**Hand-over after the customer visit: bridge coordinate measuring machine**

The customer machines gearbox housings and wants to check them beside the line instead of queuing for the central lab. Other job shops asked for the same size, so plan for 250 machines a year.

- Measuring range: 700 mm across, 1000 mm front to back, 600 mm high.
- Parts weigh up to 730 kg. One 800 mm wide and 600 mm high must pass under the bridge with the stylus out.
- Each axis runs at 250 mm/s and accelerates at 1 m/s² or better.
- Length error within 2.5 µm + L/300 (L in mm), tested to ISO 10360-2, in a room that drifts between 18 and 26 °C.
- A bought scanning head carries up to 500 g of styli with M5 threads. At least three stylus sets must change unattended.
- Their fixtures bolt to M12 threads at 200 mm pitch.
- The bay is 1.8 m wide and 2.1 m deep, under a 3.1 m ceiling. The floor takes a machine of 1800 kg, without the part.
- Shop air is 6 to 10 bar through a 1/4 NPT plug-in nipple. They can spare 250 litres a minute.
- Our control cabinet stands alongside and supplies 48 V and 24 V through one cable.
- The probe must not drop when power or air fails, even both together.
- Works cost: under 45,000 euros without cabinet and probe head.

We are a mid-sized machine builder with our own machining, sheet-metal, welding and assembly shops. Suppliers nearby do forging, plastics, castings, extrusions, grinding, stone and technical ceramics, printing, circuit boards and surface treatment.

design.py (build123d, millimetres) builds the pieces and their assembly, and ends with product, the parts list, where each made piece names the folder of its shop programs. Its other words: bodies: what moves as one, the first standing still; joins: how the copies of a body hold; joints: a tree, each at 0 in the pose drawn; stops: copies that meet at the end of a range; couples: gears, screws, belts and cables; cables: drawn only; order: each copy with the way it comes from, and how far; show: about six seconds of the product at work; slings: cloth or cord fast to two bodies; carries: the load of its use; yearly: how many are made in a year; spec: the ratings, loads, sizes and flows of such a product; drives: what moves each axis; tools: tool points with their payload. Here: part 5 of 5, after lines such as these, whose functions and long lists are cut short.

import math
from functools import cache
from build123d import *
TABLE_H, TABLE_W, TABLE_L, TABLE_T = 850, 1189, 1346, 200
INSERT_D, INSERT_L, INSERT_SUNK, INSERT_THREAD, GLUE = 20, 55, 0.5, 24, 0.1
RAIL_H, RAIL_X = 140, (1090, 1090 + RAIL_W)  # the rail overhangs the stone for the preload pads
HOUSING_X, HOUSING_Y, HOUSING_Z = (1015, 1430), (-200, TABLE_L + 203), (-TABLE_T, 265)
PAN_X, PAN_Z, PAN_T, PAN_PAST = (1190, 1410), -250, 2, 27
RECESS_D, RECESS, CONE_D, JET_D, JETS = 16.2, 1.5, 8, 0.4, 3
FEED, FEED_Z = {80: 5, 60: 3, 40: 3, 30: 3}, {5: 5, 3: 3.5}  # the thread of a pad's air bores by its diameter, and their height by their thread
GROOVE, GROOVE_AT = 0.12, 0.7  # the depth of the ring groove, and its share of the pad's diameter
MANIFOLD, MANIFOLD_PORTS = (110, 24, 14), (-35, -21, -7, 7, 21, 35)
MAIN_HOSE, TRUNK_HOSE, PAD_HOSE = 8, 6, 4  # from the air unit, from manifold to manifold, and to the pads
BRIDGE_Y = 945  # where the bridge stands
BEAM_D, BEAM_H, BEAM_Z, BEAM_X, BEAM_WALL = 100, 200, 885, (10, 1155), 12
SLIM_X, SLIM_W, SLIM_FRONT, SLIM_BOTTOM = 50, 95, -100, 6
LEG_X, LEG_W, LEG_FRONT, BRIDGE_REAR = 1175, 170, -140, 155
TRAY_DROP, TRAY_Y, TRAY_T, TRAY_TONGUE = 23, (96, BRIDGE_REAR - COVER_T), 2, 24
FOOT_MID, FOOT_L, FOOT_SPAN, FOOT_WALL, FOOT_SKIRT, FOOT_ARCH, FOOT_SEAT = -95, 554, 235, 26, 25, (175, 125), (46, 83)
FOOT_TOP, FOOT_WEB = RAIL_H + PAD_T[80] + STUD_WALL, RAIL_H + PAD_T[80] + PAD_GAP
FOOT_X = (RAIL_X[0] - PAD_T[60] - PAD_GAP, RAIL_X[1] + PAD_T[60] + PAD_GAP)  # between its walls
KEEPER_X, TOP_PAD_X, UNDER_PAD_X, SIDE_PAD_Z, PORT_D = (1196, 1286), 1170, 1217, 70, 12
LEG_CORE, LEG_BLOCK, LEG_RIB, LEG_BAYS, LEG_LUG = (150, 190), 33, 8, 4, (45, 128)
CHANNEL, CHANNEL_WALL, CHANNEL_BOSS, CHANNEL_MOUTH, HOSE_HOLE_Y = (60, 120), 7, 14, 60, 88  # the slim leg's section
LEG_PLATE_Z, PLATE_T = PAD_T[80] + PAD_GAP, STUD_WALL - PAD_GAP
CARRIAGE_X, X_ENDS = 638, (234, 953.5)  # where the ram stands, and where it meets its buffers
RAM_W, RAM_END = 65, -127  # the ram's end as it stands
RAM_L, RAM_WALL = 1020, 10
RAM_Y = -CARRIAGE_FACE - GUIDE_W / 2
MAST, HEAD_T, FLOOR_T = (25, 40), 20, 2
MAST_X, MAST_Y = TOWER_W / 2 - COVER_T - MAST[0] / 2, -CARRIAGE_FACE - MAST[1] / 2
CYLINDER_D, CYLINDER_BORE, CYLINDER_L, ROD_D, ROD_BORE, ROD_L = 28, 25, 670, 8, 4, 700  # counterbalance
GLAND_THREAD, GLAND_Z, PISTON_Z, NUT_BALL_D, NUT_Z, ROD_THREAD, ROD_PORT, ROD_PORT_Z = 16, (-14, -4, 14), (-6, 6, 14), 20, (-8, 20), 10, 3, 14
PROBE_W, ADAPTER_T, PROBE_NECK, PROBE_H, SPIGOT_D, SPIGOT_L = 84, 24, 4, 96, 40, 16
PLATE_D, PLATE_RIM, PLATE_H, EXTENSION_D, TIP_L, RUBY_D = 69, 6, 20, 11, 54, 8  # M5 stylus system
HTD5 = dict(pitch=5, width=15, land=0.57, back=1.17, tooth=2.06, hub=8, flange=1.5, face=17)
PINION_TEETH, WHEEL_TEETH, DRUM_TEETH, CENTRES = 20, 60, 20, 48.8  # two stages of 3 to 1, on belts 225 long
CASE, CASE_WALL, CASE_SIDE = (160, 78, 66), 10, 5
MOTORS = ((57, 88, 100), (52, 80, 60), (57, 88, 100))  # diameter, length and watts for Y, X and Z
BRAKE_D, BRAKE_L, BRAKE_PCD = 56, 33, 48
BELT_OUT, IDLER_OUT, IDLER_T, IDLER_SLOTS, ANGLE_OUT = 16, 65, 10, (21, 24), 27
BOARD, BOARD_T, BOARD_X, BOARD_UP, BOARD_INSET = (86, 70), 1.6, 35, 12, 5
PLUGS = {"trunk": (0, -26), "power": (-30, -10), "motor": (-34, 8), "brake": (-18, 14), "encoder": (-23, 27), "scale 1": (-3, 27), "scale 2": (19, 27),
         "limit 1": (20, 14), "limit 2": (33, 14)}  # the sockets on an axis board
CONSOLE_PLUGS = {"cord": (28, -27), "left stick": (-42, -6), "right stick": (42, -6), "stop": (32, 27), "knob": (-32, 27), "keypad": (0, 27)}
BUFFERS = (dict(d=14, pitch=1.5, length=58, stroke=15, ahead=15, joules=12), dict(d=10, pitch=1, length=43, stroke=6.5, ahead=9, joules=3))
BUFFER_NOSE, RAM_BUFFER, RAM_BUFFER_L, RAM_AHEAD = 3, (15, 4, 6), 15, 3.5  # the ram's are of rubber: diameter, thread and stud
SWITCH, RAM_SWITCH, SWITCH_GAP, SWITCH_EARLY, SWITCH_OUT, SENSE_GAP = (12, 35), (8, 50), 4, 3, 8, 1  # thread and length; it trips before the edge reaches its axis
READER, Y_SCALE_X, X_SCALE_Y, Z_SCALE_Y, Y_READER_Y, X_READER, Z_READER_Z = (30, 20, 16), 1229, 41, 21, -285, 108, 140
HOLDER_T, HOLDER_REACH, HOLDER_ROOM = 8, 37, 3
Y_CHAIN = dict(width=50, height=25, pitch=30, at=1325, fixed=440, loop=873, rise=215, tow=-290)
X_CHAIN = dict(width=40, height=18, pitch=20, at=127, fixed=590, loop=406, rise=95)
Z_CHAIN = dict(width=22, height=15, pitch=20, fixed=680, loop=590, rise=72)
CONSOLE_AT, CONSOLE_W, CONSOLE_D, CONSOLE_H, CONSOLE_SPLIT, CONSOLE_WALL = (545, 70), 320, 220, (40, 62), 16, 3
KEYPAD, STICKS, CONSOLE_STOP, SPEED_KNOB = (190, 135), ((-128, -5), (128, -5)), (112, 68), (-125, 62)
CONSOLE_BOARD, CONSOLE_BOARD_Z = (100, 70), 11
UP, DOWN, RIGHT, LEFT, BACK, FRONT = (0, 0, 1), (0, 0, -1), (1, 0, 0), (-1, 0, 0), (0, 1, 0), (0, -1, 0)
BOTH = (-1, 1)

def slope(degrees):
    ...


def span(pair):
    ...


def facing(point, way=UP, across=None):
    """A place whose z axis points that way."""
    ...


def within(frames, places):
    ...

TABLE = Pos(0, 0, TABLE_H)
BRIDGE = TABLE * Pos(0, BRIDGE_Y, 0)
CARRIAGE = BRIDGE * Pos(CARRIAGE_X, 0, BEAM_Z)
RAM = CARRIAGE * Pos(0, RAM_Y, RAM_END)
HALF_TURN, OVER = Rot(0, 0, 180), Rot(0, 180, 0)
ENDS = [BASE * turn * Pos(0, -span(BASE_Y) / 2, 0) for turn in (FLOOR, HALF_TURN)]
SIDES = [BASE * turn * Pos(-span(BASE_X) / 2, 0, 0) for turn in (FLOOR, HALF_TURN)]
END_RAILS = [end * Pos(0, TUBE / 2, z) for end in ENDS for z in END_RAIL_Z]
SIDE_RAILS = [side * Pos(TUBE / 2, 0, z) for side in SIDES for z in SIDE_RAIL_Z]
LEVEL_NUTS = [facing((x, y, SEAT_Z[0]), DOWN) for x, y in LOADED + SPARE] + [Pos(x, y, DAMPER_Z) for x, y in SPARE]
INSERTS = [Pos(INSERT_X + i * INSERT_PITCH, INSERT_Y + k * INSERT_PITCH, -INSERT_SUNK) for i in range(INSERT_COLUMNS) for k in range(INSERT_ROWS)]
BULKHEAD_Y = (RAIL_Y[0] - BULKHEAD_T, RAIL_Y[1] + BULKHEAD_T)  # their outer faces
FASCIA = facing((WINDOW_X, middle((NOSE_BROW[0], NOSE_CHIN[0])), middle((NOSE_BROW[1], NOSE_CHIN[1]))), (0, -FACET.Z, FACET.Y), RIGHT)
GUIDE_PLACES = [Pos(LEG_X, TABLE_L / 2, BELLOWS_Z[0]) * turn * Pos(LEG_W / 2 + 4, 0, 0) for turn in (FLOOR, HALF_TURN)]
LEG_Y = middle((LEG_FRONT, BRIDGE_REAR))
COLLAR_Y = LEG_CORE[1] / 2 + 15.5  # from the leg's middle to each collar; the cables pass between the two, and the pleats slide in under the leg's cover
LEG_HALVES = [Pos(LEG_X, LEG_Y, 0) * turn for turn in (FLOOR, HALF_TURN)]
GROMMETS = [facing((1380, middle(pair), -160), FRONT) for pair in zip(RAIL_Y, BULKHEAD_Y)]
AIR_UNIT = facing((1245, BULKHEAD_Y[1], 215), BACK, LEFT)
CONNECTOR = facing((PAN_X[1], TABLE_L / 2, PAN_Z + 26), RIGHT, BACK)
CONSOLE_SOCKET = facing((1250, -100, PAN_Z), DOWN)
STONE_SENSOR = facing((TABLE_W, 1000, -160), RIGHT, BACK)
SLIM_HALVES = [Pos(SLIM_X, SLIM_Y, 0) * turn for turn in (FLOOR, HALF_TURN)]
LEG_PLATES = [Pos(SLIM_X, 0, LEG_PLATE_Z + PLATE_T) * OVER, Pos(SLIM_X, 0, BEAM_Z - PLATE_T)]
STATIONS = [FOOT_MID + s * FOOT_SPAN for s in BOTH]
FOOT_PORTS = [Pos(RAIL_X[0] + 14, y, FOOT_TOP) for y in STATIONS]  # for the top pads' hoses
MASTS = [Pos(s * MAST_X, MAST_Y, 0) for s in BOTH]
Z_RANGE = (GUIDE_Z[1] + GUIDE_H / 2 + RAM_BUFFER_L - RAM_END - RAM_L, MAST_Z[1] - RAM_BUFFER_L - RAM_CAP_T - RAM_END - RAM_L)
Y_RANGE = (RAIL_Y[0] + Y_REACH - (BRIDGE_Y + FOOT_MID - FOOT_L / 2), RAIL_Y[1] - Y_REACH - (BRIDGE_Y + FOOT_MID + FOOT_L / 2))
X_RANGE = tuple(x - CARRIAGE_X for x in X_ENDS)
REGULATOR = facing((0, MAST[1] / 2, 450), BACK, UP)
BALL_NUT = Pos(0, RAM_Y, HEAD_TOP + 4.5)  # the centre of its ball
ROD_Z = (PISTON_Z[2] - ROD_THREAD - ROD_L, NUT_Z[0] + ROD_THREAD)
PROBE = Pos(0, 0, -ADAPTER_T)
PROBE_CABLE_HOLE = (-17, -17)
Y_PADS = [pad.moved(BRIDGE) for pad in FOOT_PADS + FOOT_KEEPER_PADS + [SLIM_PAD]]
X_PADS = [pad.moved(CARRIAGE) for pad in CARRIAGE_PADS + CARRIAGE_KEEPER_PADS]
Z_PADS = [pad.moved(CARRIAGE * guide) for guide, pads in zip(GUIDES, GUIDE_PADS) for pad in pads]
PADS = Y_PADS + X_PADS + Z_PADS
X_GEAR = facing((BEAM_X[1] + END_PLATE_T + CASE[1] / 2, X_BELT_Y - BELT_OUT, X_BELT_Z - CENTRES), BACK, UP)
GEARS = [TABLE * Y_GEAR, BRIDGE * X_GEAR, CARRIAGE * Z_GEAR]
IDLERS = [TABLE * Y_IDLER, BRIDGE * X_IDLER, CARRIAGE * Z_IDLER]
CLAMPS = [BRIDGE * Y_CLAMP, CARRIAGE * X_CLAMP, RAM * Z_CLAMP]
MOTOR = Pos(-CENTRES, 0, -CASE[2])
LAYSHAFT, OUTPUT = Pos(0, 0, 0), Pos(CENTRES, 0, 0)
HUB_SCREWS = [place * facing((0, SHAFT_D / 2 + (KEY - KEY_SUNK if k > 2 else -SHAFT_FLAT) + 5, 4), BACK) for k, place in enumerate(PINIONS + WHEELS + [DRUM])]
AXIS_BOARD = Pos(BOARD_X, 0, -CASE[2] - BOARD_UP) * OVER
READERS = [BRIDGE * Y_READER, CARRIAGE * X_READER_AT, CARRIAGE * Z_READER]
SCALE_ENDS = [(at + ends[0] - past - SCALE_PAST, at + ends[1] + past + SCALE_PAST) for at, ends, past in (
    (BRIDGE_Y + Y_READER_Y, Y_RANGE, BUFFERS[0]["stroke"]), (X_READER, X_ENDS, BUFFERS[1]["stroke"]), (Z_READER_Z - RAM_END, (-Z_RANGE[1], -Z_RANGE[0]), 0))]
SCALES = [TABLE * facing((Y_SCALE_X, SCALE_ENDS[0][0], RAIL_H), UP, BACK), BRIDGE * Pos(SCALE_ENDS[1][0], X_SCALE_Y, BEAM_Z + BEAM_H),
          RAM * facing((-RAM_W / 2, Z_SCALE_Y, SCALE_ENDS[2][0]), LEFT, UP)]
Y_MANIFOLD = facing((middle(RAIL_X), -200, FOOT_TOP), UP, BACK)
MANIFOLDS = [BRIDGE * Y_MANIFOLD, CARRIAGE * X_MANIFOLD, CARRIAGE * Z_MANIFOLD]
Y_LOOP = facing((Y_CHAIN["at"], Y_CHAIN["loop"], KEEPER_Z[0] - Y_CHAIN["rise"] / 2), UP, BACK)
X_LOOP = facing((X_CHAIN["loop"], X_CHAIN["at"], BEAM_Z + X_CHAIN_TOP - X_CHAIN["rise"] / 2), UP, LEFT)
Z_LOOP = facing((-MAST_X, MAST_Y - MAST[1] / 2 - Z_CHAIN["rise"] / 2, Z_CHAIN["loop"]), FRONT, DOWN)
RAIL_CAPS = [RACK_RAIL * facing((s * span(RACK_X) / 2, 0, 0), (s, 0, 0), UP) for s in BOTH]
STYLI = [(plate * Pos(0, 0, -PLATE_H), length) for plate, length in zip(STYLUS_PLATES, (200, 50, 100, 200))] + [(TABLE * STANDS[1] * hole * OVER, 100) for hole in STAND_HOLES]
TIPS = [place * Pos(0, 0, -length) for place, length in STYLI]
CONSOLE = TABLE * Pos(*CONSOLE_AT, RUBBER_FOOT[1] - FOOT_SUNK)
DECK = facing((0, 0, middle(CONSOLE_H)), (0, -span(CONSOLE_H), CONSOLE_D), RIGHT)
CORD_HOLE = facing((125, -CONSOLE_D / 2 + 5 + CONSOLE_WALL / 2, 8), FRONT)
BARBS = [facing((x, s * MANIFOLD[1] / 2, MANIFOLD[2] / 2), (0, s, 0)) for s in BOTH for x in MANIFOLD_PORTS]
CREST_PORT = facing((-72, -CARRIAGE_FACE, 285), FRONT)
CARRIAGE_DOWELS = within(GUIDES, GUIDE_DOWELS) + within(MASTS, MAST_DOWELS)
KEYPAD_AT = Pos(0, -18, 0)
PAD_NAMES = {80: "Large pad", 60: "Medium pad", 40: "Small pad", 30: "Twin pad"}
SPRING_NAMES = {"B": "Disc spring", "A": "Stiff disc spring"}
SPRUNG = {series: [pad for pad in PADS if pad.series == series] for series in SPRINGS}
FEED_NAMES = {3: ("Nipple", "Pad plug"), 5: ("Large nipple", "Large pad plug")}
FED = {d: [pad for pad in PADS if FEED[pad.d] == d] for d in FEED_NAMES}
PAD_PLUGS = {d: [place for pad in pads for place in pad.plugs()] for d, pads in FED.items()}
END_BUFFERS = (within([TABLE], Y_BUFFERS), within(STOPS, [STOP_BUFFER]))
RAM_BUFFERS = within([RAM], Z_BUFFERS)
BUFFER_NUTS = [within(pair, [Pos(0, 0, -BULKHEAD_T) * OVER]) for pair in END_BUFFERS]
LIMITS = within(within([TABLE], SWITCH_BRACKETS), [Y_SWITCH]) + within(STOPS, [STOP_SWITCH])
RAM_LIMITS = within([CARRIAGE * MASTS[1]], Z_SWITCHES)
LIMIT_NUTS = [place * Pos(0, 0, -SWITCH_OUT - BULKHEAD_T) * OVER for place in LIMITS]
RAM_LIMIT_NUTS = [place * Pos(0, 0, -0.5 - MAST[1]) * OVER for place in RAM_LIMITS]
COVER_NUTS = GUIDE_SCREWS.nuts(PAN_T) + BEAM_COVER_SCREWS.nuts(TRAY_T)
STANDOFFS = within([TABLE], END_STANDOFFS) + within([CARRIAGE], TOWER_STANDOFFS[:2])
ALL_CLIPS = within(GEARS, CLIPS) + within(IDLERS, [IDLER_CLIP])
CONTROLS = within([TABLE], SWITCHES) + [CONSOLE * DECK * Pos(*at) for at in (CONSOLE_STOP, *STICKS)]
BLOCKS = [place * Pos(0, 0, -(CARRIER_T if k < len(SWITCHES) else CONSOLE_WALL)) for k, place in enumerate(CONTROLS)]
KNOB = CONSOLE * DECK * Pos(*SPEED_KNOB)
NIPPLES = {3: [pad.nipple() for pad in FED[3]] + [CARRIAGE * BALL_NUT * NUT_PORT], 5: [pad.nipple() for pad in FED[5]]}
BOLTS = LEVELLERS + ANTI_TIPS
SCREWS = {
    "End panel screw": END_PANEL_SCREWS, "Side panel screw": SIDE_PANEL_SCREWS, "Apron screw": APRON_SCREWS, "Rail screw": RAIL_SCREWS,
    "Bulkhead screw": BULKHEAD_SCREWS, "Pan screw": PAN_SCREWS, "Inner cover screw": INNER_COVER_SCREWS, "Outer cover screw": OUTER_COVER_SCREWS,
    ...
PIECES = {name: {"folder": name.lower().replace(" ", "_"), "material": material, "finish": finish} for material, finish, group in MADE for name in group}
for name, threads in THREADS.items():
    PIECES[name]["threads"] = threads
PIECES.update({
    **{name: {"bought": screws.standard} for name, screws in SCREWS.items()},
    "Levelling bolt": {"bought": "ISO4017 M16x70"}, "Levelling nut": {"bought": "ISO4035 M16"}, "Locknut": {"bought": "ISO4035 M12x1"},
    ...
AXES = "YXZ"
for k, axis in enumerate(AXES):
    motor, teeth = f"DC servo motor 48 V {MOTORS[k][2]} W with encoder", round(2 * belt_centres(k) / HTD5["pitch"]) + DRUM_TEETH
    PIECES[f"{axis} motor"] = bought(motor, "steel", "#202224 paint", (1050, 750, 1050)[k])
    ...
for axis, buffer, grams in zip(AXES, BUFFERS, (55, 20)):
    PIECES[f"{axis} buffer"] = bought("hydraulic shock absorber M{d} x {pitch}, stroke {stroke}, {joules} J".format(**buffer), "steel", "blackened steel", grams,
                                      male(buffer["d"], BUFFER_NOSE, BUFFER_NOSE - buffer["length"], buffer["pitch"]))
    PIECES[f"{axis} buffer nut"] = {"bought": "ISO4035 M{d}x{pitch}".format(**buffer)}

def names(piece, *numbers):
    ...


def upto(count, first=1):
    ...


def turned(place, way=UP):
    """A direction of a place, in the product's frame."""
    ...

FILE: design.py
def put(piece, way, travel, *numbers):
    return [{"put": [piece] if piece.startswith("@") else names(piece, *numbers), "from": list(way), "travel": travel}]


def fit(piece, places, travel, numbers=None, way=UP):
    """Brings copies in along their own axes; those that come from one side share a step."""
    sides = {}
    for n in numbers or upto(len(places)):
        sides.setdefault(tuple(turned(places[n - 1], way)), []).append(n)
    return [step for side, alike in sides.items() for step in put(piece, side, travel, *alike)]


def drive(piece, *frames, sunk=0):
    """Drives a set of screws home, in all of its frames or in those that are named."""
    screws = SCREWS[piece]
    each = len(screws.places)
    return fit(piece, screws.everywhere(), screws.length + sunk + 2, [n for k in frames for n in upto(each, k * each + 1)])


def group(name, steps):
    return [{"group": name, "steps": steps}]


def wind(piece, *numbers):
    return [{"put": [name], "in_place": "wound"} for name in names(piece, *numbers)]


def pad_number(pad):
    return [other for other in PADS if other.d == pad.d].index(pad) + 1


def pad_set(pad):
    """A pad with its nipple, its plugs and, if it preloads, its spring."""
    d = FEED[pad.d]
    (nipple, plug), k = FEED_NAMES[d], FED[d].index(pad)
    steps = put(PAD_NAMES[pad.d], turned(pad.place, DOWN), 12, pad_number(pad)) + fit(nipple, NIPPLES[d], 8, [k + 1]) + fit(plug, PAD_PLUGS[d], 8, upto(JETS - 1, (JETS - 1) * k + 1))
    if pad.preload:
        steps += put(SPRING_NAMES[pad.series], turned(pad.place), 10, SPRUNG[pad.series].index(pad) + 1)
    return group(f"pad {PADS.index(pad) + 1}", steps)


def studs(pads):
    numbers = [PADS.index(pad) + 1 for pad in pads]
    return fit("Ball stud", [pad.place for pad in PADS], 32, numbers) + fit("Locknut", [pad.place for pad in PADS], 12, numbers)


def slide_in(pads, travel, centre, way):
    """The pads slide in along their guideway, each from the nearer end; then their studs are set and locked."""
    sides = [1 if (pad.place.position - centre.position).dot(Vector(way)) > 1 else -1 for pad in pads]
    return [step for pad, s in zip(pads, sides) for step in put(f"@pad {PADS.index(pad) + 1}", [s * v for v in way], travel)] + studs(pads)


def ram_pad(pad):
    """It slides in nipple first; a rear pad's locknut comes in through the notch in the carriage."""
    n, outside = PADS.index(pad) + 1, turned(pad.place, LEFT)
    stud, nut = studs([pad])
    if turned(pad.place) == list(BACK):
        nut = {"put": nut["put"], "path": [[0, 12, 0], [60 * v for v in outside]]}
    return put(f"@pad {n}", outside, 70) + [stud, nut]


def shafts(k):
    """The rotor, the layshaft and the output shaft of an axis."""
    return [f"{AXES[k]} rotor-1", f"Short shaft-{k + 1}" if k < 2 else "Brake shaft-1", f"Long shaft-{k + 1}"]

def belt_gear(k):
    gear, axis, (rotor, layshaft, output) = GEARS[k], AXES[k], shafts(k)
    out, back, window, right = (turned(gear, way) for way in (UP, DOWN, BACK, RIGHT))

    def bearing(n):
        return [{"put": [f"Outer ring-{4 * k + n}", f"Inner ring-{4 * k + n}"], "from": (back, out)[n % 2], "travel": 10}]

    aside = group(f"{axis} output shaft", put("Long shaft", out, 10, k + 1) + put("Key", window, 10, 2 * k + 1))
    aside += [step for n in (1, 2) for step in group(f"{axis} eccentric {n}", put("Eccentric", out, 10, 2 * k + n) + bearing(2 + n))]
    steps = put("Gear case", out, 10, k + 1) + put("Wheel", window, 75, k + 1) + put("Pinion", window, 55, 2 * k + 1, 2 * k + 2)
    steps += put("Output wheel", right, 70, k + 1) + wind("Short belt", 2 * k + 1, 2 * k + 2) + bearing(1) + bearing(2)
    steps += [{"put": [layshaft], "from": out, "travel": 80}] + put(f"@{axis} output shaft", out, 80) + put(f"@{axis} eccentric 1", out, 50) + put(f"@{axis} eccentric 2", back, 25)
    steps += drive("Eccentric screw", k) + fit("Clip", ALL_CLIPS, 14, upto(4, 4 * k + 1), LEFT)
    steps += [{"put": [f"{axis} motor-1", rotor], "from": back, "travel": 40}] + put("Motor washer", back, 10, *upto(4, 4 * k + 1)) + drive("Motor screw", k)
    steps += put("Key", window, 10, 2 * k + 2) + put("Drum", out, 35, k + 1) + fit("Hub screw", within(GEARS, HUB_SCREWS), 40, upto(5, 5 * k + 1))
    steps += put("Spacer", back, 10, *upto(4, 4 * k + 1)) + put("Axis board", back, 20, k + 1) + drive("Board screw", k)
    if k == 2:
        steps += [{"put": ["Brake-1", "Brake hub-1"], "from": out, "travel": 40}] + drive("Brake screw")
    return aside + group(f"{axis} gear", steps)


def idler(k):
    out = turned(IDLERS[k])
    axle = group(f"{AXES[k]} axle", put("Idler plate", out, 20, k + 1) + put("Idler axle", out, 15, k + 1) + drive("Axle screw", k))
    return axle + put(f"@{AXES[k]} axle", out, 20) + drive("Idler screw", k) + put("Idler", out, 26, k + 1) + fit("Clip", ALL_CLIPS, 14, [13 + k], LEFT)


def belt_clamp(k):
    clamp = CLAMPS[k]
    return put("Belt angle", turned(clamp, BACK), 50, k + 1) + drive("Angle screw", k) + put("Belt clamp", turned(clamp, DOWN), 8, k + 1) + drive("Jaw screw", k)


def end_stops(k):
    numbers = [2 * k + 1, 2 * k + 2]
    return (fit(f"{AXES[k]} buffer", END_BUFFERS[k], 25, way=DOWN) + fit(f"{AXES[k]} buffer nut", BUFFER_NUTS[k], BUFFERS[k]["length"] - BUFFER_NOSE)
            + fit("Limit switch", LIMITS, 14, numbers, DOWN) + fit("Switch nut", LIMIT_NUTS, 25, numbers))


def scale(k):
    """The scale is slid into its track, up to the datum clamp."""
    up, axis = turned(SCALES[k]), AXES[k]
    return put(f"{axis} scale track", up, 10) + put("Datum clamp", up, 10, k + 1) + put(f"{axis} scale", turned(SCALES[k], RIGHT), span(SCALE_ENDS[k]) + 5)


def reader(k):
    """A reading head goes in on its holder once the pads are set, and comes out the same way."""
    way, axis = turned(READERS[k]), AXES[k]
    head = group(f"{axis} reader", put(f"{axis} reader holder", way, 10) + put("Reader shim", way, 20, k + 1) + put("Reading head", way, 20, k + 1) + drive("Reader screw", k, sunk=HOLDER_T))
    return head + (put(f"@{axis} reader", UP, 45) + drive("Holder screw", k) if k < 2 else put("@Z reader", FRONT, 90) + drive("Z holder screw"))


def controls(first, last):
    kinds = [("Stop button", 1), ("Push button", 1), ("Push button", 2), ("Main switch", 1), ("Stop button", 2), ("Joystick", 1), ("Joystick", 2)]
    steps = [step for k in range(first, last) for step in put(kinds[k][0], turned(CONTROLS[k]), 20, kinds[k][1])]
    return steps + fit("Contact block", BLOCKS, 14, range(first + 1, last + 1), DOWN)


def stylus(k, way):
    length = STYLI[k][1]
    number = [n for _, n in STYLI[:k + 1]].count(length)
    return put({50: "Short", 100: "Medium", 200: "Long"}[length] + " extension", way, 10, number) + [{"put": [f"Stylus-{k + 1}", f"Ruby-{k + 1}"], "from": list(way), "travel": 10}]


def stylus_system(k):
    return group(f"stylus {k + 1}", put("Stylus plate", UP, 10, k + 1) + put("Seat ball", UP, 10, *upto(3, 3 * k + 1)) + stylus(k, DOWN))


STAND_STEPS = group("stand", (
    put("Post", UP, 50, 1, 2, 3, 4) + fit("End rail", END_RAILS, 100, way=FRONT) + fit("Side rail", SIDE_RAILS, 100, way=LEFT) + put("Sill", DOWN, 140, 1, 3)
    + put("Column", UP, 500, *upto(5)) + put("Sill", UP, 140, 2, 4) + put("Seat plate", UP, 60, *upto(5)) + put("Seat plate", DOWN, 60, *upto(5, 6))
    + fit("Levelling nut", LEVEL_NUTS, 20) + fit("Levelling bolt", BOLTS, 55)))
STAND_STEPS += group("apron", put("Side apron", UP, 10) + put("Front apron", FRONT, 200) + put("Rear apron", BACK, 200))
# The stone is lowered by eye bolts in its inserts, with its pins in sight; the apron slides on afterwards.
STAND_STEPS += group("table", put("Stone", UP, 10) + put("Insert", UP, INSERT_L + 10, *upto(len(INSERTS))))
STAND_STEPS += (put("Floor plate", UP, 20, *upto(5)) + put("@stand", UP, 50) + put("Damper", UP, 80, 1, 2, 3) + put("@table", UP, 250)
                + fit("End panel", ENDS, 20, way=FRONT) + drive("End panel screw") + fit("Side panel", SIDES, 20, way=LEFT) + drive("Side panel screw")
                + put("@apron", LEFT, HOUSING_X[0] + 50) + drive("Apron screw")
                + put("Rail", UP, 20) + drive("Rail screw", sunk=RAIL_H) + scale(0) + put("Stone sensor", RIGHT, 20)
                + put("Drive shelf", RIGHT, 20) + drive("Shelf screw") + belt_gear(0) + put("@Y gear", RIGHT, 140) + drive("Y gear screw") + idler(0) + wind("Y belt"))

BRIDGE_STEPS = [step for pad in Y_PADS for step in pad_set(pad)]
BRIDGE_STEPS += group("dowelled leg", put("Driven leg", UP, 10) + put("Leg dowel", DOWN, 20, 1, 2) + put("Beam dowel", UP, 20, 1, 2))
BRIDGE_STEPS += group("driven leg", put("Foot", UP, 10) + put("@dowelled leg", UP, 30) + drive("Leg screw", sunk=PLATE_T) + put("Y manifold", UP, 20) + drive("Manifold screw", 0))
BRIDGE_STEPS += group("keeper", put("Foot keeper", UP, 10) + put("Drive post", DOWN, 20) + drive("Drive post screw"))
BRIDGE_STEPS += group("slim leg", put("Slim leg", UP, 10) + fit("Leg plate", within([BRIDGE], LEG_PLATES), 20) + drive("Slim leg screw") + studs(Y_PADS[-1:]))
BRIDGE_STEPS += (put("@driven leg", UP, 200) + slide_in(Y_PADS[:6], 110, BRIDGE, BACK) + put("@keeper", RIGHT, 110) + drive("Keeper screw") + slide_in(Y_PADS[6:8], 100, BRIDGE, BACK)
                 + reader(0) + belt_clamp(0) + put(f"@pad {len(Y_PADS)}", UP, 20) + put("@slim leg", UP, 30) + put("Beam", UP, 20)
                 + put("Beam clamp", LEFT, 80, 1) + put("Beam clamp", RIGHT, 80, 2) + drive("Beam screw", sunk=BEAM_H) + scale(1)
                 + put("Stop bracket", BACK, 20, 1, 2) + drive("Stop screw") + end_stops(1) + idler(1))
BRIDGE_STEPS += belt_gear(1) + group("X drive", put("@X gear", UP, 10) + put("Beam end plate", LEFT, 20) + drive("X gear screw")) + put("@X drive", RIGHT, 120) + drive("End plate screw")

CARRIAGE_STEPS = [step for pad in X_PADS for step in pad_set(pad)] + belt_gear(2)
CARRIAGE_STEPS += group("Z drive", put("@Z gear", UP, 10) + put("Sole plate", DOWN, 20) + drive("Z gear screw"))
CARRIAGE_STEPS += group("carriage", (
    put("Carriage", UP, 10) + put("@Z drive", UP, 110) + drive("Sole screw") + put("X manifold", BACK, 20) + put("Z manifold", FRONT, 20) + drive("Manifold screw", 1, 2)
    + put("Guide dowel", FRONT, 20, *upto(len(CARRIAGE_DOWELS))) + put("Ram guide", FRONT, 30, 1, 2) + drive("Ear screw") + fit("Standoff", STANDOFFS, 10, [5, 6])))
CARRIAGE_STEPS += (put("@carriage", UP, 260) + slide_in(X_PADS[:8], 170, CARRIAGE, RIGHT) + put("Carriage keeper", DOWN, 30, 1, 2) + drive("Carriage keeper screw", sunk=PLATE_T)
                   + slide_in(X_PADS[8:], 70, CARRIAGE, RIGHT) + reader(1) + put("Mast", FRONT, 30, 1, 2) + drive("Mast screw", sunk=MAST[1])
                   + fit("Ram switch", RAM_LIMITS, 55) + fit("Ram switch nut", RAM_LIMIT_NUTS, 14) + put("Balance regulator", BACK, 20) + drive("Regulator screw"))
BALANCE_STEPS = group("rod", put("Balance rod", UP, 10) + put("Piston", DOWN, 20))
RAM_STEPS = group("ram", put("Ram", UP, 10) + scale(2)) + group("ram top", (
    put("@rod", UP, 10) + put("Gland", UP, 150) + put("Balance tube", DOWN, 690) + put("Ram cap", UP, 160) + put("@ram", DOWN, 720) + drive("Ram cap screw")
    + fit("Ram buffer", RAM_BUFFERS, 10)))
# The ram is lowered through the empty guides, with 15 of room all round; then its pads are slid in, the fixed ones first, and set against it.
HEAD_STEPS = [step for pad in Z_PADS for step in pad_set(pad)] + put("@ram top", UP, 1150)
HEAD_STEPS += [step for pad in sorted(Z_PADS, key=lambda pad: pad.preload) for step in ram_pad(pad)]
HEAD_STEPS += (reader(2) + put("Mast head", UP, 40) + drive("Head screw") + put("Thrust bearing", UP, 25) + put("Ball seat", UP, 20) + put("Ball nut", UP, 20)
               + fit("Nipple", NIPPLES[3], 6, [len(NIPPLES[3])]) + put("Short standoff", UP, 10, 1, 2) + idler(2) + wind("Z belt") + wind("Z cable chain") + drive("Z chain screw"))
TOW_STEPS = put("X chain end", UP, 15) + put("Tow bracket", BACK, 80) + drive("Tow bracket screw")
TRAY_STEPS = put("Chain tray", BACK, 80) + drive("Tray screw") + put("Shoulder screw", UP, 14, 1, 2) + wind("X cable chain") + drive("X chain screw", sunk=TRAY_DROP)
TOWER_STEPS = group("hood", put("Rear shell", UP, 10) + put("Tower cheek", LEFT, 20, 1) + put("Tower cheek", RIGHT, 20, 2))
TOWER_STEPS += (drive("X tow screw") + put("Tower floor", DOWN, 110) + drive("Floor screw") + put("@hood", BACK, 380) + drive("Rear shell screw")
                + put("Front shell", FRONT, 400) + drive("Front shell screw"))
COVER_STEPS = (put("Beam cover", BACK, 60) + drive("Beam cover screw") + fit("Cover nut", COVER_NUTS, 8, upto(4, 9)) + fit("Slim cover", SLIM_HALVES, 140, way=FRONT) + drive("Slim cover screw")
               + put("Collar", UP, 40, 1) + put("Collar", UP, 40, 2) + drive("Collar screw", 0) + drive("Collar screw", 1)
               + fit("Leg cover", LEG_HALVES, 160, way=FRONT) + drive("Leg cover screw") + put("Slim cap", UP, 220) + put("Leg cap", UP, 220) + drive("Cap screw"))
PROBE_STEPS = (put("Probe adapter", DOWN, 20) + drive("Adapter screw", sunk=ADAPTER_T) + [{"put": ["Probe head-1", "Holding magnet-1"], "from": DOWN, "travel": 30}] + put("Probe clamp screw", FRONT, 30)
               + stylus_system(0) + put("@stylus 1", DOWN, 20))

HOUSING_STEPS = [step for k, (end, way) in enumerate((("Front", BACK), ("Rear", FRONT)))
                 for step in group(f"end {k + 1}", put(f"{end} bulkhead", UP, 10) + put("Guard", way, 20, k + 1) + drive("Guard screw", k)
                                   + put("Switch bracket", way, 20, k + 1) + drive("Switch bracket screw", k))]
HOUSING_STEPS += (put("@end 1", FRONT, 150) + put("@end 2", BACK, 150) + drive("Bulkhead screw") + end_stops(0) + fit("Grommet", GROMMETS, 10)
                 + fit("Cover guide", GUIDE_PLACES, 180, way=RIGHT) + drive("Guide screw") + fit("Cover nut", COVER_NUTS, 8, upto(8)) + put("Air unit", BACK, 80) + drive("Air unit screw") + fit("Standoff", STANDOFFS, 10, upto(4))
                 + group("pan", put("Pan", UP, 10) + put("Connector", RIGHT, 20) + drive("Connector screw") + put("Connector nut", LEFT, 8, *upto(4)) + put("Console socket", DOWN, 20) + put("Socket nut", UP, 60))
                 + put("@pan", DOWN, 60) + drive("Pan screw")
                 + wind("Y cable chain") + drive("Y chain screw") + put("Front pleated cover", UP, 40) + put("Rear pleated cover", UP, 40))
HOUSING_STEPS += group("switches", put("Switch carrier", UP, 10) + controls(0, 4)) + put("@switches", FRONT, 60) + drive("Carrier screw")
CLOSING_STEPS = ([{"put": ["Inner cover-1"], "path": [[0, 0, 210], [-200, 0, 0]]}] + drive("Inner cover screw") + put("Outer cover", RIGHT, 280) + drive("Outer cover screw")
                 + put("Air inlet", UP, 30) + put("End cover", BACK, 40) + drive("End cover screw")
                 + put("Nose", turned(FASCIA), 100) + drive("Nose screw") + put("Bezel", turned(FASCIA), 50))
RACK_STEPS = group("rack", (
    put("Rack rail", UP, 10) + fit("Rail cap", RAIL_CAPS, 12) + put("Rack post", DOWN, 20, 1, 2) + drive("Rack rail screw") + put("Rack foot", DOWN, 20, 1, 2) + drive("Rack post screw")
    + put("Port", FRONT, 20, *upto(4)) + drive("Port screw") + put("Port pin", UP, 10, *upto(4)) + put("Port magnet", UP, 10, *upto(4))))
RACK_STEPS += put("@rack", UP, 30) + drive("Rack foot screw") + put("Sphere post", UP, 25) + put("Reference sphere", UP, 15)
for k in (1, 2, 3):
    RACK_STEPS += stylus_system(k) + [{"put": [f"@stylus {k + 1}"], "path": [[0, 0, 8], [0, -90, 0]]}]
RACK_STEPS += put("Stylus stand", UP, 20, 1, 2) + [step for k in (4, 5, 6) for step in stylus(k, UP)] + put("Fixture column", UP, 20, 1, 2, 3, 4) + put("Workpiece", UP, 20)
CONSOLE_STEPS = group("deck", (
    put("Console top", UP, 10) + [{"put": ["Keypad-1", "Keys-1"], "from": turned(DECK), "travel": 10}] + controls(4, 7)
    + put("Potentiometer", turned(DECK, DOWN), 25) + put("Potentiometer nut", turned(DECK), 25) + put("Knob", turned(DECK), 20)))
CONSOLE_STEPS += group("console", (
    put("Console base", UP, 10) + put("Cord grommet", FRONT, 10) + put("Console board", UP, 20) + drive("Console board screw") + put("@deck", UP, 30)
    + drive("Console screw", sunk=CONSOLE_SPLIT) + put("Rubber foot", DOWN, 10, *upto(4)))) + put("@console", UP, 20)

# Each stretch of the order, with the link that it builds up.
STRETCHES = [("frame", STAND_STEPS), ("bridge", BRIDGE_STEPS), ("carriage", CARRIAGE_STEPS + BALANCE_STEPS), ("ram", RAM_STEPS), ("carriage", HEAD_STEPS),
             ("ram", belt_clamp(2) + put("Z chain end", UP, 30) + drive("Z tow screw")), ("bridge", wind("X belt")), ("carriage", belt_clamp(1)), ("bridge", TRAY_STEPS), ("carriage", TOW_STEPS + TOWER_STEPS),
             ("bridge", COVER_STEPS), ("frame", HOUSING_STEPS), ("bridge", put("Y chain end", FRONT, 40) + drive("Y tow screw")), ("frame", CLOSING_STEPS), ("ram", PROBE_STEPS), ("frame", RACK_STEPS + CONSOLE_STEPS)]


# ================================================================ bodies, joints and joins
def put_in(steps):
    return [name for step in steps for name in (put_in(step["steps"]) if "group" in step else step["put"]) if not name.startswith("@")]


# The ball studs and limit switches have locknuts; set screws and the screws of the belt drives are set with thread locker, and the air threads with sealant.
LINKS = ["frame", "bridge", "carriage", "ram"]
TURNING, JOINTS, COUPLES = {}, [], []
for k, axis in enumerate(AXES):
    rotor, layshaft, output = shafts(k)
    pinions, keys, belts = (names(piece, 2 * k + 1, 2 * k + 2) for piece in ("Pinion", "Key", "Short belt"))
    wheels = names("Wheel", k + 1) + names("Output wheel", k + 1)
    rings, clips, hubs = names("Inner ring", *upto(4, 4 * k + 1)), names("Clip", *upto(4, 4 * k + 1)), names("Hub screw", *upto(5, 5 * k + 1))
    drum, wheel, belt = f"Drum-{k + 1}", f"Idler-{k + 1}", f"{axis} belt-1"
    JOINTS.append({"name": axis, "type": "slide", "on": LINKS[k], "moves": LINKS[k + 1], "at": list(READERS[k].position), "axis": list((BACK, RIGHT, UP)[k]),
                   "range": [round(v, 2) for v in (Y_RANGE, X_RANGE, Z_RANGE)[k]]})
    for name, place, members in (("rotor", GEARS[k] * MOTOR, [rotor, pinions[0], hubs[0]]),
                                 ("layshaft", GEARS[k] * LAYSHAFT, [layshaft, wheels[0], pinions[1], *hubs[1:3], *rings[:2], *clips[:2]] + ["Brake hub-1"] * (k == 2)),
                                 ("output", GEARS[k] * OUTPUT, [output, wheels[1], drum, *keys, *hubs[3:], *rings[2:], *clips[2:]]),
                                 ("idler", IDLERS[k] * Pos(0, 0, IDLER_OUT), [wheel])):
        TURNING[f"{axis} {name}"] = members
        JOINTS.append({"name": f"{axis} {name}", "type": "hinge", "on": LINKS[k], "moves": f"{axis} {name}", "at": list(place.position), "axis": turned(GEARS[k])})
    COUPLES += [{"follows": f"{axis} output", "drive": axis, "between": [drum, f"Belt clamp-{k + 1}"], "belt": belt, "ratio": (1, 1, -1)[k] * 360 / (DRUM_TEETH * HTD5["pitch"])},
                {"follows": f"{axis} layshaft", "drive": f"{axis} output", "between": [pinions[1], wheels[1]], "belt": belts[1]},
                {"follows": f"{axis} rotor", "drive": f"{axis} layshaft", "between": [pinions[0], wheels[0]], "belt": belts[0]},
                {"follows": f"{axis} idler", "drive": f"{axis} output", "between": [wheel, drum], "belt": belt}]
SPINNING = {name for members in TURNING.values() for name in members}
BODIES = {link: [name for body, steps in STRETCHES if body == link for name in put_in(steps) if name not in SPINNING] for link in LINKS} | TURNING


def join(kind, *pairs):
    return [[a if "-" in a else f"{a}-1", b if "-" in b else f"{b}-1", kind] for a, b in pairs]


def each_to(piece, count, other, first=1):
    return [(name, other) for name in names(piece, *upto(count, first))]


JOINS = (
    join("weld",  # MAG fillets on the stand, TIG on the apron's mitres and the tower's hood
         *[(f"End rail-{n}", f"Post-{m}") for n in upto(4) for m in ((1, 3), (2, 4))[n > 2]], *[(f"Side rail-{n}", f"Post-{m}") for n in upto(4) for m in ((1, 2), (3, 4))[n > 2]],
         *[(f"Sill-{n}", f"End rail-{m}") for n in upto(4) for m in ((2, 4), (1, 3))[n % 2]],
         *[(f"Column-{n}", f"Sill-{m}") for n in upto(5) for m in ((1, 2), (3, 4))[n in (2, 3)]],
         *[(f"Seat plate-{n}", f"Sill-{m}") for n, m in zip(upto(10), (2, 4, 4, 2, 2, 1, 3, 3, 1, 1))], ("Front apron", "Side apron"), ("Rear apron", "Side apron"),
         *each_to("Tower cheek", 2, "Rear shell"))
    + join("rests", *[(f"Levelling bolt-{n}", f"Floor plate-{n}") for n in upto(5)], *[("Stone", f"Damper-{n}") for n in upto(3)], *each_to("Rubber foot", 4, "Stone"),
           ("Stylus stand-1", "Inner cover"), ("Stylus stand-2", "Outer cover"), *each_to("Fixture column", 4, "Stone"), ("Workpiece", "Fixture column"),
           ("Thrust bearing", "Mast head"), ("Ball seat", "Thrust bearing"), ("Ball nut", "Ball seat"), *[(f"Stylus plate-{n}", f"Port-{n}") for n in (2, 3, 4)])
    + join("glue", *each_to("Insert", len(INSERTS), "Stone"), ("Rail", "Stone"), ("Stone sensor", "Stone"), *each_to("Rubber foot", 4, "Console base"),
           *[pair for k, (axis, guideway) in enumerate(zip(AXES, ("Rail", "Beam", "Ram")))
             for pair in ((f"{axis} scale track", guideway), (f"Datum clamp-{k + 1}", guideway), (f"{axis} scale", f"Datum clamp-{k + 1}"))],
           *[pair for k in range(4) for pair in each_to("Seat ball", 3, f"Stylus plate-{k + 1}", 3 * k + 1)], *[(f"Port magnet-{n}", f"Port-{n}") for n in upto(4)],
           ("Bezel", "Nose"), ("Keypad", "Console top"), ("Balance tube", "Gland"), ("Holding magnet", "Probe head"),
           ("Front pleated cover", "Front bulkhead"), ("Front pleated cover", "Collar-1"), ("Rear pleated cover", "Rear bulkhead"), ("Rear pleated cover", "Collar-2"),
           *[(f"Inner ring-{4 * k + n}", shafts(k)[1 + (n > 2)]) for k in range(3) for n in upto(4)])  # a retaining compound that lets go when warmed
    + join("press", *[(f"Outer ring-{4 * k + n}", f"Gear case-{k + 1}" if n < 3 else f"Eccentric-{2 * k + n - 2}") for k in range(3) for n in upto(4)],
           *each_to("Leg dowel", 2, "Driven leg"), *each_to("Beam dowel", 2, "Driven leg"), *each_to("Guide dowel", len(CARRIAGE_DOWELS), "Carriage"),
           *[(f"Port pin-{n}", f"Port-{n}") for n in upto(4)], *each_to("Rail cap", 2, "Rack rail"), ("Knob", "Potentiometer"))
    + join("snap", ("Grommet-1", "Front bulkhead"), ("Grommet-2", "Rear bulkhead"), ("Cord grommet", "Console base"), *[(f"{axis} chain end", f"{axis} cable chain") for axis in AXES])
    + join("magnet", ("Stylus plate", "Holding magnet")))


# ================================================================ cables and hoses
FRAMES = dict(zip(LINKS, (TABLE, BRIDGE, CARRIAGE, RAM)))
LEAD, CORD, HOSE = "black rubber", "#cfc8b4 plastic", "#3f78c8 plastic"
Y_RISE = Y_CHAIN["tow"] - 45  # where the cables turn up in front of the Y chain's end
Y_TURN = Y_CHAIN["fixed"] - 100  # where the middle one turns back into its other end
LEG_GAPS = [LEG_Y + s * (LEG_CORE[1] / 2 + COLLAR_Y) / 2 for s in BOTH]  # between the leg and its collars


def lay(d, finish, *points):
    """A cable through corners, each given as a link and a place; the corners are rounded to three diameters."""
    spots = [(link, at.position) for link, at in points]
    ways = [(b - a).normalized() for (_, a), (_, b) in zip(spots, spots[1:])]
    wants = [0.5, *[3.2 * d * slope(a.get_angle(b) / 2) + 0.5 for a, b in zip(ways, ways[1:])], 0.5]
    room = [0.98 * (b - a).length / (u + v) for (_, a), (_, b), u, v in zip(spots, spots[1:], wants, wants[1:])]
    through = [(*spots[0], ways[0])]
    for (link, at), a, b, want, before, after in zip(spots[1:], ways, ways[1:], wants[1:], room, room[1:]):
        ease = want * min(1, before, after)
        through += [(link, at - a * ease, a), (link, at + b * ease, b)]
    through.append((*spots[-1], ways[-1]))
    return {"d": d, "finish": finish, "through": [[link, [round(v, 2) for v in at], [round(v, 3) for v in way]] for link, at, way in through]}


def via(link, *points):
    return [(link, FRAMES[link] * Pos(*point)) for point in points]


def leave(link, place, straight, start=0):
    """The start of a cable, which runs straight out along a place's z axis."""
    return [(link, place * Pos(0, 0, z)) for z in (start, start + straight)]


def enter(link, place, straight, start=0):
    return leave(link, place, straight, start)[::-1]


def plug(k, name, straight=24):
    return enter(LINKS[k], GEARS[k] * AXIS_BOARD * Pos(*PLUGS[name]), straight, BOARD_T)


def from_connector(pin, x):
    """Out of the base's connector, and to one of the lanes in the pan."""
    return leave("frame", TABLE * CONNECTOR * Pos(pin, 0, -8) * OVER, PAN_X[1] - 8 - x)


def through_y_chain(lane):
    x, (lower, upper) = Y_CHAIN["at"] + lane, (Y_LOOP.position.Z + s * (Y_CHAIN["rise"] - Y_CHAIN["height"] - 1) / 2 for s in BOTH)
    r = (upper - lower) / 2
    turn = [(x, Y_CHAIN["loop"] + r * math.sin(a) / math.cos(math.pi / 12), lower + r - r * math.cos(a) / math.cos(math.pi / 12)) for a in (math.pi * (k + 0.5) / 6 for k in range(6))]
    return via("frame", (x, Y_CHAIN["fixed"] - 20, lower), *turn[:3]) + via("bridge", *[(x, y - BRIDGE_Y, z) for x, y, z in turn[3:]], (x, Y_RISE, upper))


def through_x_chain(lane):
    y, (lower, upper) = X_CHAIN["at"] + lane, (X_LOOP.position.Z + s * (X_CHAIN["rise"] - X_CHAIN["height"] - 1) / 2 for s in BOTH)
    r = (upper - lower) / 2
    turn = [(X_CHAIN["loop"] - r * math.sin(a) / math.cos(math.pi / 8), y, lower + r - r * math.cos(a) / math.cos(math.pi / 8)) for a in (math.pi * (k + 0.5) / 4 for k in range(4))]
    return via("bridge", (LEG_X + 20 - lane / 2, y, lower), *turn[:2]) + via("carriage", *[(x - CARRIAGE_X, y, z - BEAM_Z) for x, y, z in turn[2:]], (16, y, upper - BEAM_Z))


def through_z_chain():
    x, y, z = Z_LOOP.position
    r = (Z_CHAIN["rise"] - Z_CHAIN["height"] - 1) / 2
    turn = [(x, y + r * math.cos(a) / math.cos(math.pi / 8), z - r * math.sin(a) / math.cos(math.pi / 8)) for a in (math.pi * (k + 0.5) / 4 for k in range(4))]
    return (via("carriage", (x + 34, y + r, 520), (x + 34, y + r, Z_CHAIN["fixed"] + 30), (x, y + r, Z_CHAIN["fixed"] + 30), *turn[:2])
            + via("ram", *[(u, v - RAM_Y, w - RAM_END) for u, v, w in turn[2:]], (x, y - r - RAM_Y, RAM_L + 27)))


def to_the_leg(pin, back, lane, x, y, level):
    """From the connector along the pan at back, through the Y chain, along the foot, and under the leg's cover to x and y."""
    outside, turn = Y_CHAIN["at"] + lane, Y_TURN + 3 * lane
    return (from_connector(pin, back) + via("frame", (back, 590, PAN_Z + 26), (back, 480, PAN_Z + 75), (back, turn, PAN_Z + 75), (outside, turn, PAN_Z + 15))
            + through_y_chain(lane) + via("bridge", (outside, Y_RISE, 120), (outside, y, 120), (outside, y, level), (x, y, level)))


def up_the_leg(x, lane):
    return via("bridge", (x, LEG_GAPS[1], 300), (LEG_X + 20 - lane / 2, X_CHAIN["at"] + lane, 420)) + through_x_chain(lane)


def grommet(end, lane):
    """Through a bulkhead, from outside."""
    at = GROMMETS[end].position + Vector(*lane)
    return via("frame", at + Vector(0, (-24, 24)[end], 0), at + Vector(0, (40, -40)[end], 0))


def barb(k, port, straight=14):
    return enter(LINKS[min(k + 1, 2)], MANIFOLDS[k] * BARBS[port], straight, 7)


def pad_hose(pad, out, points, k, port, straight):
    """It runs straight out of its nipple, and straight onto a manifold's barb."""
    link = LINKS[min(k + 1, 2)]
    return lay(PAD_HOSE, HOSE, *leave(link, pad.nipple(), out, 10), *via(link, *points), *barb(k, port, straight))


def motor_leads(k):
    link, (d, length, _), motor = LINKS[k], MOTORS[k], GEARS[k] * MOTOR
    return [lay(size, LEAD, *leave(link, motor * facing((r, y, z), RIGHT), 16), *plug(k, name, 20))
            for size, r, y, z, name in ((5, d / 2, 0, -40, "motor"), (4, d / 2 - 4, 0, 8 - length, "encoder"))]


TRAY_Z, SOCKET_Y, OVER_GEAR = BEAM_Z + TRAY_T + 2.5, X_GEAR.position.Y - CASE[2] - BOARD_UP - 36, BEAM_Z + 180
PORT_Y_AT, ON_FOOT = [Y_MANIFOLD.position.Y + x for x in MANIFOLD_PORTS], FOOT_TOP + MANIFOLD[2] / 2
BY_FOOT, FOOT_REACH = (FOOT_X[0] - FOOT_WALL - 8, FOOT_X[1] + FOOT_WALL + 8), span(FOOT_X) / 2 + FOOT_WALL + 8 - MANIFOLD[1] / 2 - 7
CREST_X, _, CREST_AT = CREST_PORT.position
REGULATOR_PORTS = [CARRIAGE * MASTS[0] * REGULATOR * facing((s * 27, 0, 20), (s, 0, 0)) for s in BOTH]
# The hoses are tied to their castings, clear of the guideways.
HOSES = [
    lay(MAIN_HOSE, HOSE, *leave("frame", TABLE * AIR_UNIT * facing((-45, -25, 24), FRONT), 200), *via("frame", (1376, BULKHEAD_Y[1] + 24, -80)), *grommet(1, (-4, 0, 0)),
        *via("frame", (1393, 1380, -180), (1393, 760, -175), (1393, Y_TURN, -185), (Y_CHAIN["at"], Y_TURN, PAN_Z + 15)), *through_y_chain(0),
        *via("bridge", *[(Y_CHAIN["at"], y, z) for y, z in ((Y_RISE, 100), (PORT_Y_AT[2], 100), (PORT_Y_AT[2], ON_FOOT))]), *barb(0, 2)[1:]),
    pad_hose(Y_PADS[0], 16, [(FOOT_PORTS[0].position.X, STATIONS[0], ON_FOOT + 3)], 0, 7, 43),
    pad_hose(Y_PADS[1], 83, [(BY_FOOT[0], PORT_Y_AT[2], SIDE_PAD_Z)], 0, 8, FOOT_REACH),
    pad_hose(Y_PADS[2], 55, [(BY_FOOT[1], PORT_Y_AT[0], SIDE_PAD_Z)], 0, 0, FOOT_REACH),
    pad_hose(Y_PADS[3], 16, [(FOOT_PORTS[1].position.X, STATIONS[1], ON_FOOT + 3), (1070, STATIONS[1], ON_FOOT)], 0, 10, 77),
    pad_hose(Y_PADS[4], 55, [(BY_FOOT[0], 45, SIDE_PAD_Z), (BY_FOOT[0], PORT_Y_AT[3], SIDE_PAD_Z)], 0, 9, FOOT_REACH),
    pad_hose(Y_PADS[5], 55, [(BY_FOOT[1], 45, SIDE_PAD_Z), (BY_FOOT[1], PORT_Y_AT[3], SIDE_PAD_Z)], 0, 3, FOOT_REACH),
    pad_hose(Y_PADS[6], 20, [(UNDER_PAD_X, PORT_Y_AT[1], -8), (BY_FOOT[1], PORT_Y_AT[1], -8)], 0, 1, FOOT_REACH),
    pad_hose(Y_PADS[7], 20, [(UNDER_PAD_X, 55, -8), (BY_FOOT[1] + 5, 55, -8), (BY_FOOT[1] + 5, PORT_Y_AT[4], -8)], 0, 4, FOOT_REACH + 5),
    pad_hose(Y_PADS[8], 38, [(SLIM_X, HOSE_HOLE_Y, TRAY_Z + 12), (SLIM_X + 50, 103, TRAY_Z), (1120, 103, TRAY_Z), (1150, 107, TRAY_Z + 4), (1186, 108, TRAY_Z + 4), (1184, 108, 420), (1160, LEG_GAPS[1], 300),
                             (1160, LEG_GAPS[1], ON_FOOT), (1078, LEG_GAPS[1], ON_FOOT)], 0, 11, 69),
    lay(TRUNK_HOSE, HOSE, *barb(0, 5, 87)[::-1], *via("bridge", (1272, LEG_GAPS[1], FOOT_TOP + 3.5), (1185, LEG_GAPS[1], FOOT_TOP + 3.5)), *up_the_leg(1185, 11),
        *via("carriage", (45, 138, 87), (73, 101, 52), (73, 101, 14)), *barb(1, 11, 22)),
    *[pad_hose(pad, 10, [(s * 88, -66, BEAM_H + 6), (s * 88, -108, BEAM_H + 6)], 2, port, 20) for pad, s, port in zip(X_PADS[:2], BOTH, (0, 5))],
    *[pad_hose(pad, 12, [(s * 7, -59, 35), (s * 7, -59, -8), (s * 7, 58, -8)], 1, port, 23) for pad, s, port in zip(X_PADS[2:4], BOTH, (8, 9))],
    pad_hose(X_PADS[4], 12, [(0, -59, 90), (0, -59, -14), (0, 59, -14), (0, 59, 60), (-7, 59, 90)], 1, 2, 16),
    *[pad_hose(pad, 6, [(s * 21, 59, 35), (s * 21, 59, 90)], 1, port, 16) for pad, s, port in zip(X_PADS[5:7], BOTH, (1, 4))],
    pad_hose(X_PADS[7], 10, [(7, 57, 90)], 1, 3, 16),
    *[pad_hose(pad, 12, [(s * 21, 0, -8), (s * 21, 58, -8)], 1, port, 23) for pad, s, port in zip(X_PADS[8:], BOTH, (7, 10))],
    lay(TRUNK_HOSE, HOSE, *barb(1, 0, 60)[::-1], *via("carriage", (-90, 98, 185), (-90, 98, CREST_AT), (-90, -30, CREST_AT), (CREST_X + 4, -112, CREST_AT)), *barb(2, 6, 36)),
    lay(4, HOSE, *barb(1, 6, 22)[::-1], *via("carriage", (-68, 92, 14), (-68, 92, 105), (-96, 92, 150), (-96, 92, CREST_AT - 7), (-MAST_X, -48, CREST_AT - 7)),
        *enter("carriage", REGULATOR_PORTS[0], 30)),
    lay(4, HOSE, *leave("carriage", REGULATOR_PORTS[1], 569), *enter("carriage", NIPPLES[3][-1], 94, 10)),
    pad_hose(Z_PADS[0], 41, [(-54, -198, 80), (-42, -108, 100), (-42, -108, 180), (-54, -108, 225), (-54, -108, 276)], 2, 7, 25),
    pad_hose(Z_PADS[1], 41, [(54, -198, 80), (54, -110, 120)], 2, 4, 60),
    pad_hose(Z_PADS[2], 20, [(44, -150, 60), (44, -114, 70), (10, -108, 90), (10, -108, 175)], 2, 3, 12),
    pad_hose(Z_PADS[3], 14, [(-10, -110, 60), (-10, -110, 175)], 2, 2, 12),
    pad_hose(Z_PADS[4], 20, [(-46, -150, 60), (-46, -114, 70)], 2, 1, 120),
    pad_hose(Z_PADS[5], 25, [(54, -198, 265), (54, -114, 265)], 2, 11, 14),
    pad_hose(Z_PADS[6], 30, [(-46, -143, 265), (-46, -113, 265)], 2, 8, 14),
    pad_hose(Z_PADS[7], 11, [], 2, 9, 11),
    pad_hose(Z_PADS[8], 25, [(44, -143, 275), (44, -116, 275)], 2, 10, 24),
]

CONSOLE_SOCKETS = {name: CONSOLE * Pos(*at, CONSOLE_BOARD_Z + BOARD_T) for name, at in CONSOLE_PLUGS.items()}
# Electrics. The controller's cabinet feeds the base's connector.
# 48 V, 7 A (11 A peak), from its three servo amplifiers: the Y, X and Z motors (2.7, 1.7 and 2.7 A, peak 1.5 times that), each by its trunk (1 mm2 cores) and its axis board.
# Z's trunk is two screened chain cables, one for signals and one for power, each thin enough for the X chain's bend.
# 24 V, 2 A, from its supply: the axis boards (fused at 1 A), six limit switches, the probe head (probe cable), the pressure switch and the console.
# 24 V, 0.6 A, from its brake output, by the trunks: the braking relay on each axis board, and the Z brake; each board has the diode.
# 5 V, 0.5 A, made on each axis board: the motor's encoder and up to two reading heads (Y's head on the X board; X's and Z's on the Z board). Their signals return in the trunk.
# 5 V, 0.1 A, made on the console's board: joysticks, speed knob and keypad, read by its controller and sent by RS-485 in the console's cord.
# The two stop buttons and the drives-on switch lie in series in both channels of the safety relay that cuts the amplifiers' supply and the brake output.
# The Z brake then falls in, and each braking relay lays 4.7 ohms across its motor: the bridge stops from full speed within about 30 mm.
# The push buttons (panel cable), the pressure switch and the stone's Pt100 go to the controller's inputs.
LEADS = [
    lay(9, LEAD, *from_connector(32, 1368), *via("frame", (1378, 1050, -200), (1390, 1150, -140)), *plug(0, "trunk", 42)),
    lay(9, LEAD, *to_the_leg(-35, 1375, -15.5, LEG_X + 10, LEG_GAPS[0], FOOT_TOP + 16), *via("bridge", (LEG_X + 10, LEG_GAPS[0], BEAM_Z + 117)), *plug(1, "trunk", 50)),
    lay(7.5, LEAD, *to_the_leg(-10, 1354, 16.5, 1230, LEG_GAPS[1], FOOT_TOP + 23.5), *up_the_leg(1230, -11), *via("carriage", (75, 95, 88), (75, 95, 215)), *plug(2, "trunk", 44)),
    lay(7, LEAD, *to_the_leg(-19, 1361.5, 8.5, 1218, LEG_GAPS[1], FOOT_TOP + 16), *up_the_leg(1218, -3), *via("carriage", (50, 120, 88), (84, 96, 88), (84, 96, 220)), *plug(2, "power", 44)),
    lay(5, LEAD, *to_the_leg(-27, 1368, -7.5, 1205, LEG_GAPS[1], FOOT_TOP + 9.5), *up_the_leg(1205, 4), *via("carriage", (62, 127, 88), (90, 103, 88), (90, 103, 200), (100, 103, 360), (-79, 30, 400)),
        *through_z_chain(), *via("ram", (*PROBE_CABLE_HOLE, RAM_L + 27), (*PROBE_CABLE_HOLE, 200), (0, 0, 60)), *enter("ram", RAM * PROBE, 30, SPIGOT_L)),
    *[lead for k in range(3) for lead in motor_leads(k)],
    *[lay(4, LEAD, *plug(k, "trunk", 16)[::-1], *plug(k, "power", 16)) for k in range(2)],  # the power cores of the Y and X trunks branch off at their plugs
    lay(4, LEAD, *leave("carriage", GEARS[2] * facing((0, BRAKE_D / 2, 8), BACK), 28), *via("carriage", (10, 75, 335)), *plug(2, "brake", 26)),
    lay(4, LEAD, *leave("bridge", READERS[0] * facing((READER[0] / 2, 0, 8), RIGHT), 18), *via("bridge", (Y_SCALE_X, Y_READER_Y + 33, FOOT_TOP + 26), (Y_SCALE_X, -150, FOOT_TOP + 26),
        (1282, -128, FOOT_TOP + 26), (1282, LEG_GAPS[0], FOOT_TOP + 26), (1228, LEG_GAPS[0], FOOT_TOP + 26), (1228, LEG_GAPS[0], BEAM_Z + 120)), *plug(1, "scale 1", 60)),
    lay(4, LEAD, *leave("carriage", READERS[1] * facing((READER[0] / 2, 0, 8), RIGHT), 113), *via("carriage", (-20, 112, BEAM_H + 8), (38, 120, 250)), *plug(2, "scale 1", 70)),
    lay(4, LEAD, *leave("carriage", READERS[2] * facing((READER[0] / 2, 0, 8), RIGHT), 22), *via("carriage", (CREST_X - 4, -125, 215), (CREST_X - 3, -118, CREST_AT + 7),
        (CREST_X - 3, -46, CREST_AT + 7), (CREST_X - 3, -44, 340), (16, 80, 340)), *plug(2, "scale 2", 30)),
    lay(3.5, LEAD, *leave("frame", LIMITS[0] * OVER, 35, SWITCH[1]), *via("frame", (1392, -110, 60), (1392, -110, -150), (1384, 1100, -150), (1384, 1160, -80)), *plug(0, "limit 1", 30)),
    lay(3.5, LEAD, *leave("frame", LIMITS[1] * OVER, 35, SWITCH[1]), *via("frame", (1392, 1456, 60), (1392, 1456, -50), (1385, 1270, -50)), *plug(0, "limit 2", 34)),
    lay(3.5, LEAD, *leave("bridge", LIMITS[2] * OVER, 16, SWITCH[1]), *via("bridge", (117, 150.3, TRAY_Z), (1062, 150.3, TRAY_Z), (1075, 138, OVER_GEAR - 10), (1160, 114, OVER_GEAR),
        (1195, 105, OVER_GEAR), (1195, SOCKET_Y, OVER_GEAR)), *plug(1, "limit 1", 34)),
    lay(3.5, LEAD, *leave("bridge", LIMITS[3] * OVER, 15, SWITCH[1]), *via("bridge", (1160, 122, OVER_GEAR + 5), (1202, 108, OVER_GEAR + 5),
        (1202, SOCKET_Y + 8, OVER_GEAR + 5)), *plug(1, "limit 2", 26)),
    lay(3.5, LEAD, *leave("carriage", RAM_LIMITS[0] * OVER, 20, RAM_SWITCH[1]), *via("carriage", (60, 80, 345)), *plug(2, "limit 1", 30)),
    lay(3.5, LEAD, *leave("carriage", RAM_LIMITS[1] * OVER, 20, RAM_SWITCH[1]), *via("carriage", (MAST_X + 5, -58, 380), (70, 85, 352)), *plug(2, "limit 2", 36)),
    lay(3.5, LEAD, *from_connector(20, 1385), *via("frame", (1385, 720, -195), (1400, 800, -190), (1400, 1300, -164)), *grommet(1, (4, 0, -3))[::-1], *via("frame", (1392, 1513, -40)),
        *enter("frame", TABLE * AIR_UNIT * facing((-56, -25, 24), FRONT), 120)),
    lay(3, LEAD, *leave("frame", TABLE * STONE_SENSOR * facing((-15, 0, 4), LEFT), 40), *via("frame", (1230, 700, -185), (1365, 685, -195)), *from_connector(12, 1380)[::-1]),
    lay(6, LEAD, *leave("frame", TABLE * CONSOLE_SOCKET * OVER, 24, 14), *via("frame", (1392, 0, -215), (1392, 560, -208), (1378, 620, -182), (1378, TABLE_L / 2 - 2, -182)), *from_connector(-2, 1378)[::-1]),
    lay(7, LEAD, *leave("frame", BLOCKS[3] * OVER, 30, 26), *via("frame", (1378, -180, 60), (1378, -170, -100)), *grommet(0, (-3, 0, -2)), *via("frame", (1377, 540, -162), (1365, 610, -175), (1365, TABLE_L / 2 + 5, -175)),
        *from_connector(5, 1365)[::-1]),
    *[lay(4, LEAD, *leave("frame", BLOCKS[k] * Pos(6, 0, 0) * OVER, 20, 26), *enter("frame", BLOCKS[k + 1] * Pos(-6, 0, 0) * OVER, 20, 26)) for k in range(3)],
    lay(5.5, CORD, *leave("frame", CONSOLE_SOCKETS["cord"], 19), ("frame", CONSOLE * Pos(100, -40, 22)), ("frame", CONSOLE * CORD_HOLE * Pos(0, 0, -30)),
        ("frame", CONSOLE * CORD_HOLE * Pos(0, 0, 30)), *via("frame", (675, -170, -10), (690, -175, 3 - TABLE_H), (1250, -100, 3 - TABLE_H)), *enter("frame", TABLE * CONSOLE_SOCKET, 100, 34)),
    *[lay(2.5, LEAD, *leave("frame", block_at * facing((-math.copysign(15, x), 0, -18), (-x, 0, 0)), 12), *enter("frame", CONSOLE_SOCKETS[name], 16))
      for block_at, (x, _), name in zip(BLOCKS[4:], (CONSOLE_STOP, *STICKS), ("stop", "left stick", "right stick"))],
    lay(2.5, LEAD, *leave("frame", KNOB * OVER, 12, CONSOLE_WALL + 12), *enter("frame", CONSOLE_SOCKETS["knob"], 16)),
    lay(1, LEAD, *leave("frame", CONSOLE * DECK * KEYPAD_AT * OVER, 16), *enter("frame", CONSOLE_SOCKETS["keypad"], 16)),
]
CABLES = LEADS + HOSES

product = {
    "name": "Bridge coordinate measuring machine",
    "yearly": 250,
    "pieces": PIECES,
    "bodies": BODIES,
    "joins": JOINS,
    "joints": JOINTS,
    "couples": COUPLES,
    "stops": [{"joint": axis, "at": JOINTS[5 * k]["range"][end], "between": [f"{axis} buffer-{end + 1}" if k < 2 else f"Ram buffer-{end + 1}", other]}
              for k, (axis, others) in enumerate(zip(AXES, (("Foot-1",) * 2, ("Carriage-1",) * 2, ("Ram guide-2", "Mast head-1")))) for end, other in enumerate(others)],
    "slings": [["Front pleated cover-1", "frame", "bridge"], ["Rear pleated cover-1", "frame", "bridge"], *[[f"{axis} cable chain-1", *LINKS[k:k + 2]] for k, axis in enumerate(AXES)]],
    # Motors of 0.4, 0.22 and 0.4 N m through 9 to 1 on a drum of 15.9 radius, at 88 per cent; the amplifiers stop at 1.5 times that, which the belts bear.
    "drives": [{"joint": axis, "by": [f"{axis} motor-1", f"{axis} rotor-1"], "rated": rated, "peak": 1.5 * rated, "speed": 250, "brake": axis == "Z"} for axis, rated in zip(AXES, (200, 110, 200))],
    "tools": [{"on": "Ruby-1", "at": list((TIPS[0] * Pos(0, 0, RUBY_D / 2 - TIP_L)).position), "payload_kg": 0.5}],
    "cables": CABLES,
    "order": [step for _, steps in STRETCHES for step in steps],
    "show": [{"move": {"X": -210, "Y": 56}, "seconds": 1}, {"move": {"Z": -75.5}, "seconds": 0.6}, {"move": {"Z": 40}, "seconds": 0.5},
             {"move": {"X": 280, "Y": -520}, "seconds": 2.3}, {"move": {"Z": -330}, "seconds": 1.5}, {"move": {"Z": 0}, "seconds": 1.3}, {"move": {"X": 0, "Y": 0}, "seconds": 2.1}],
    "carries": [{"on": ["Stone-1"], "newtons": 7160}],
    "spec": {"grams": 1550000, "volts": 48, "watts": 310, "mates": [["Air inlet-1", "NPT 1/4"], ["Insert-1", "M12"]],
             # From a hose's end to a pad's jet, and to the counterbalance's cylinder.
             "flows": [{"of": "air", "bar": bar, "in": list((nipple * Pos(0, 0, 9)).position), "out": list(mouth.position), "bore": bore} for bar, nipple, mouth, bore in (
                 (5, Y_PADS[0].nipple(), Y_PADS[0].body() * Pos(GROOVE_AT * Y_PADS[0].d / 2, 0, 1), JET_D),
                 (2.7, NIPPLES[3][-1], CARRIAGE * BALL_NUT * Pos(ROD_D / 2 - 1, 0, ROD_Z[0] + ROD_PORT_Z), 1.5))]},
}
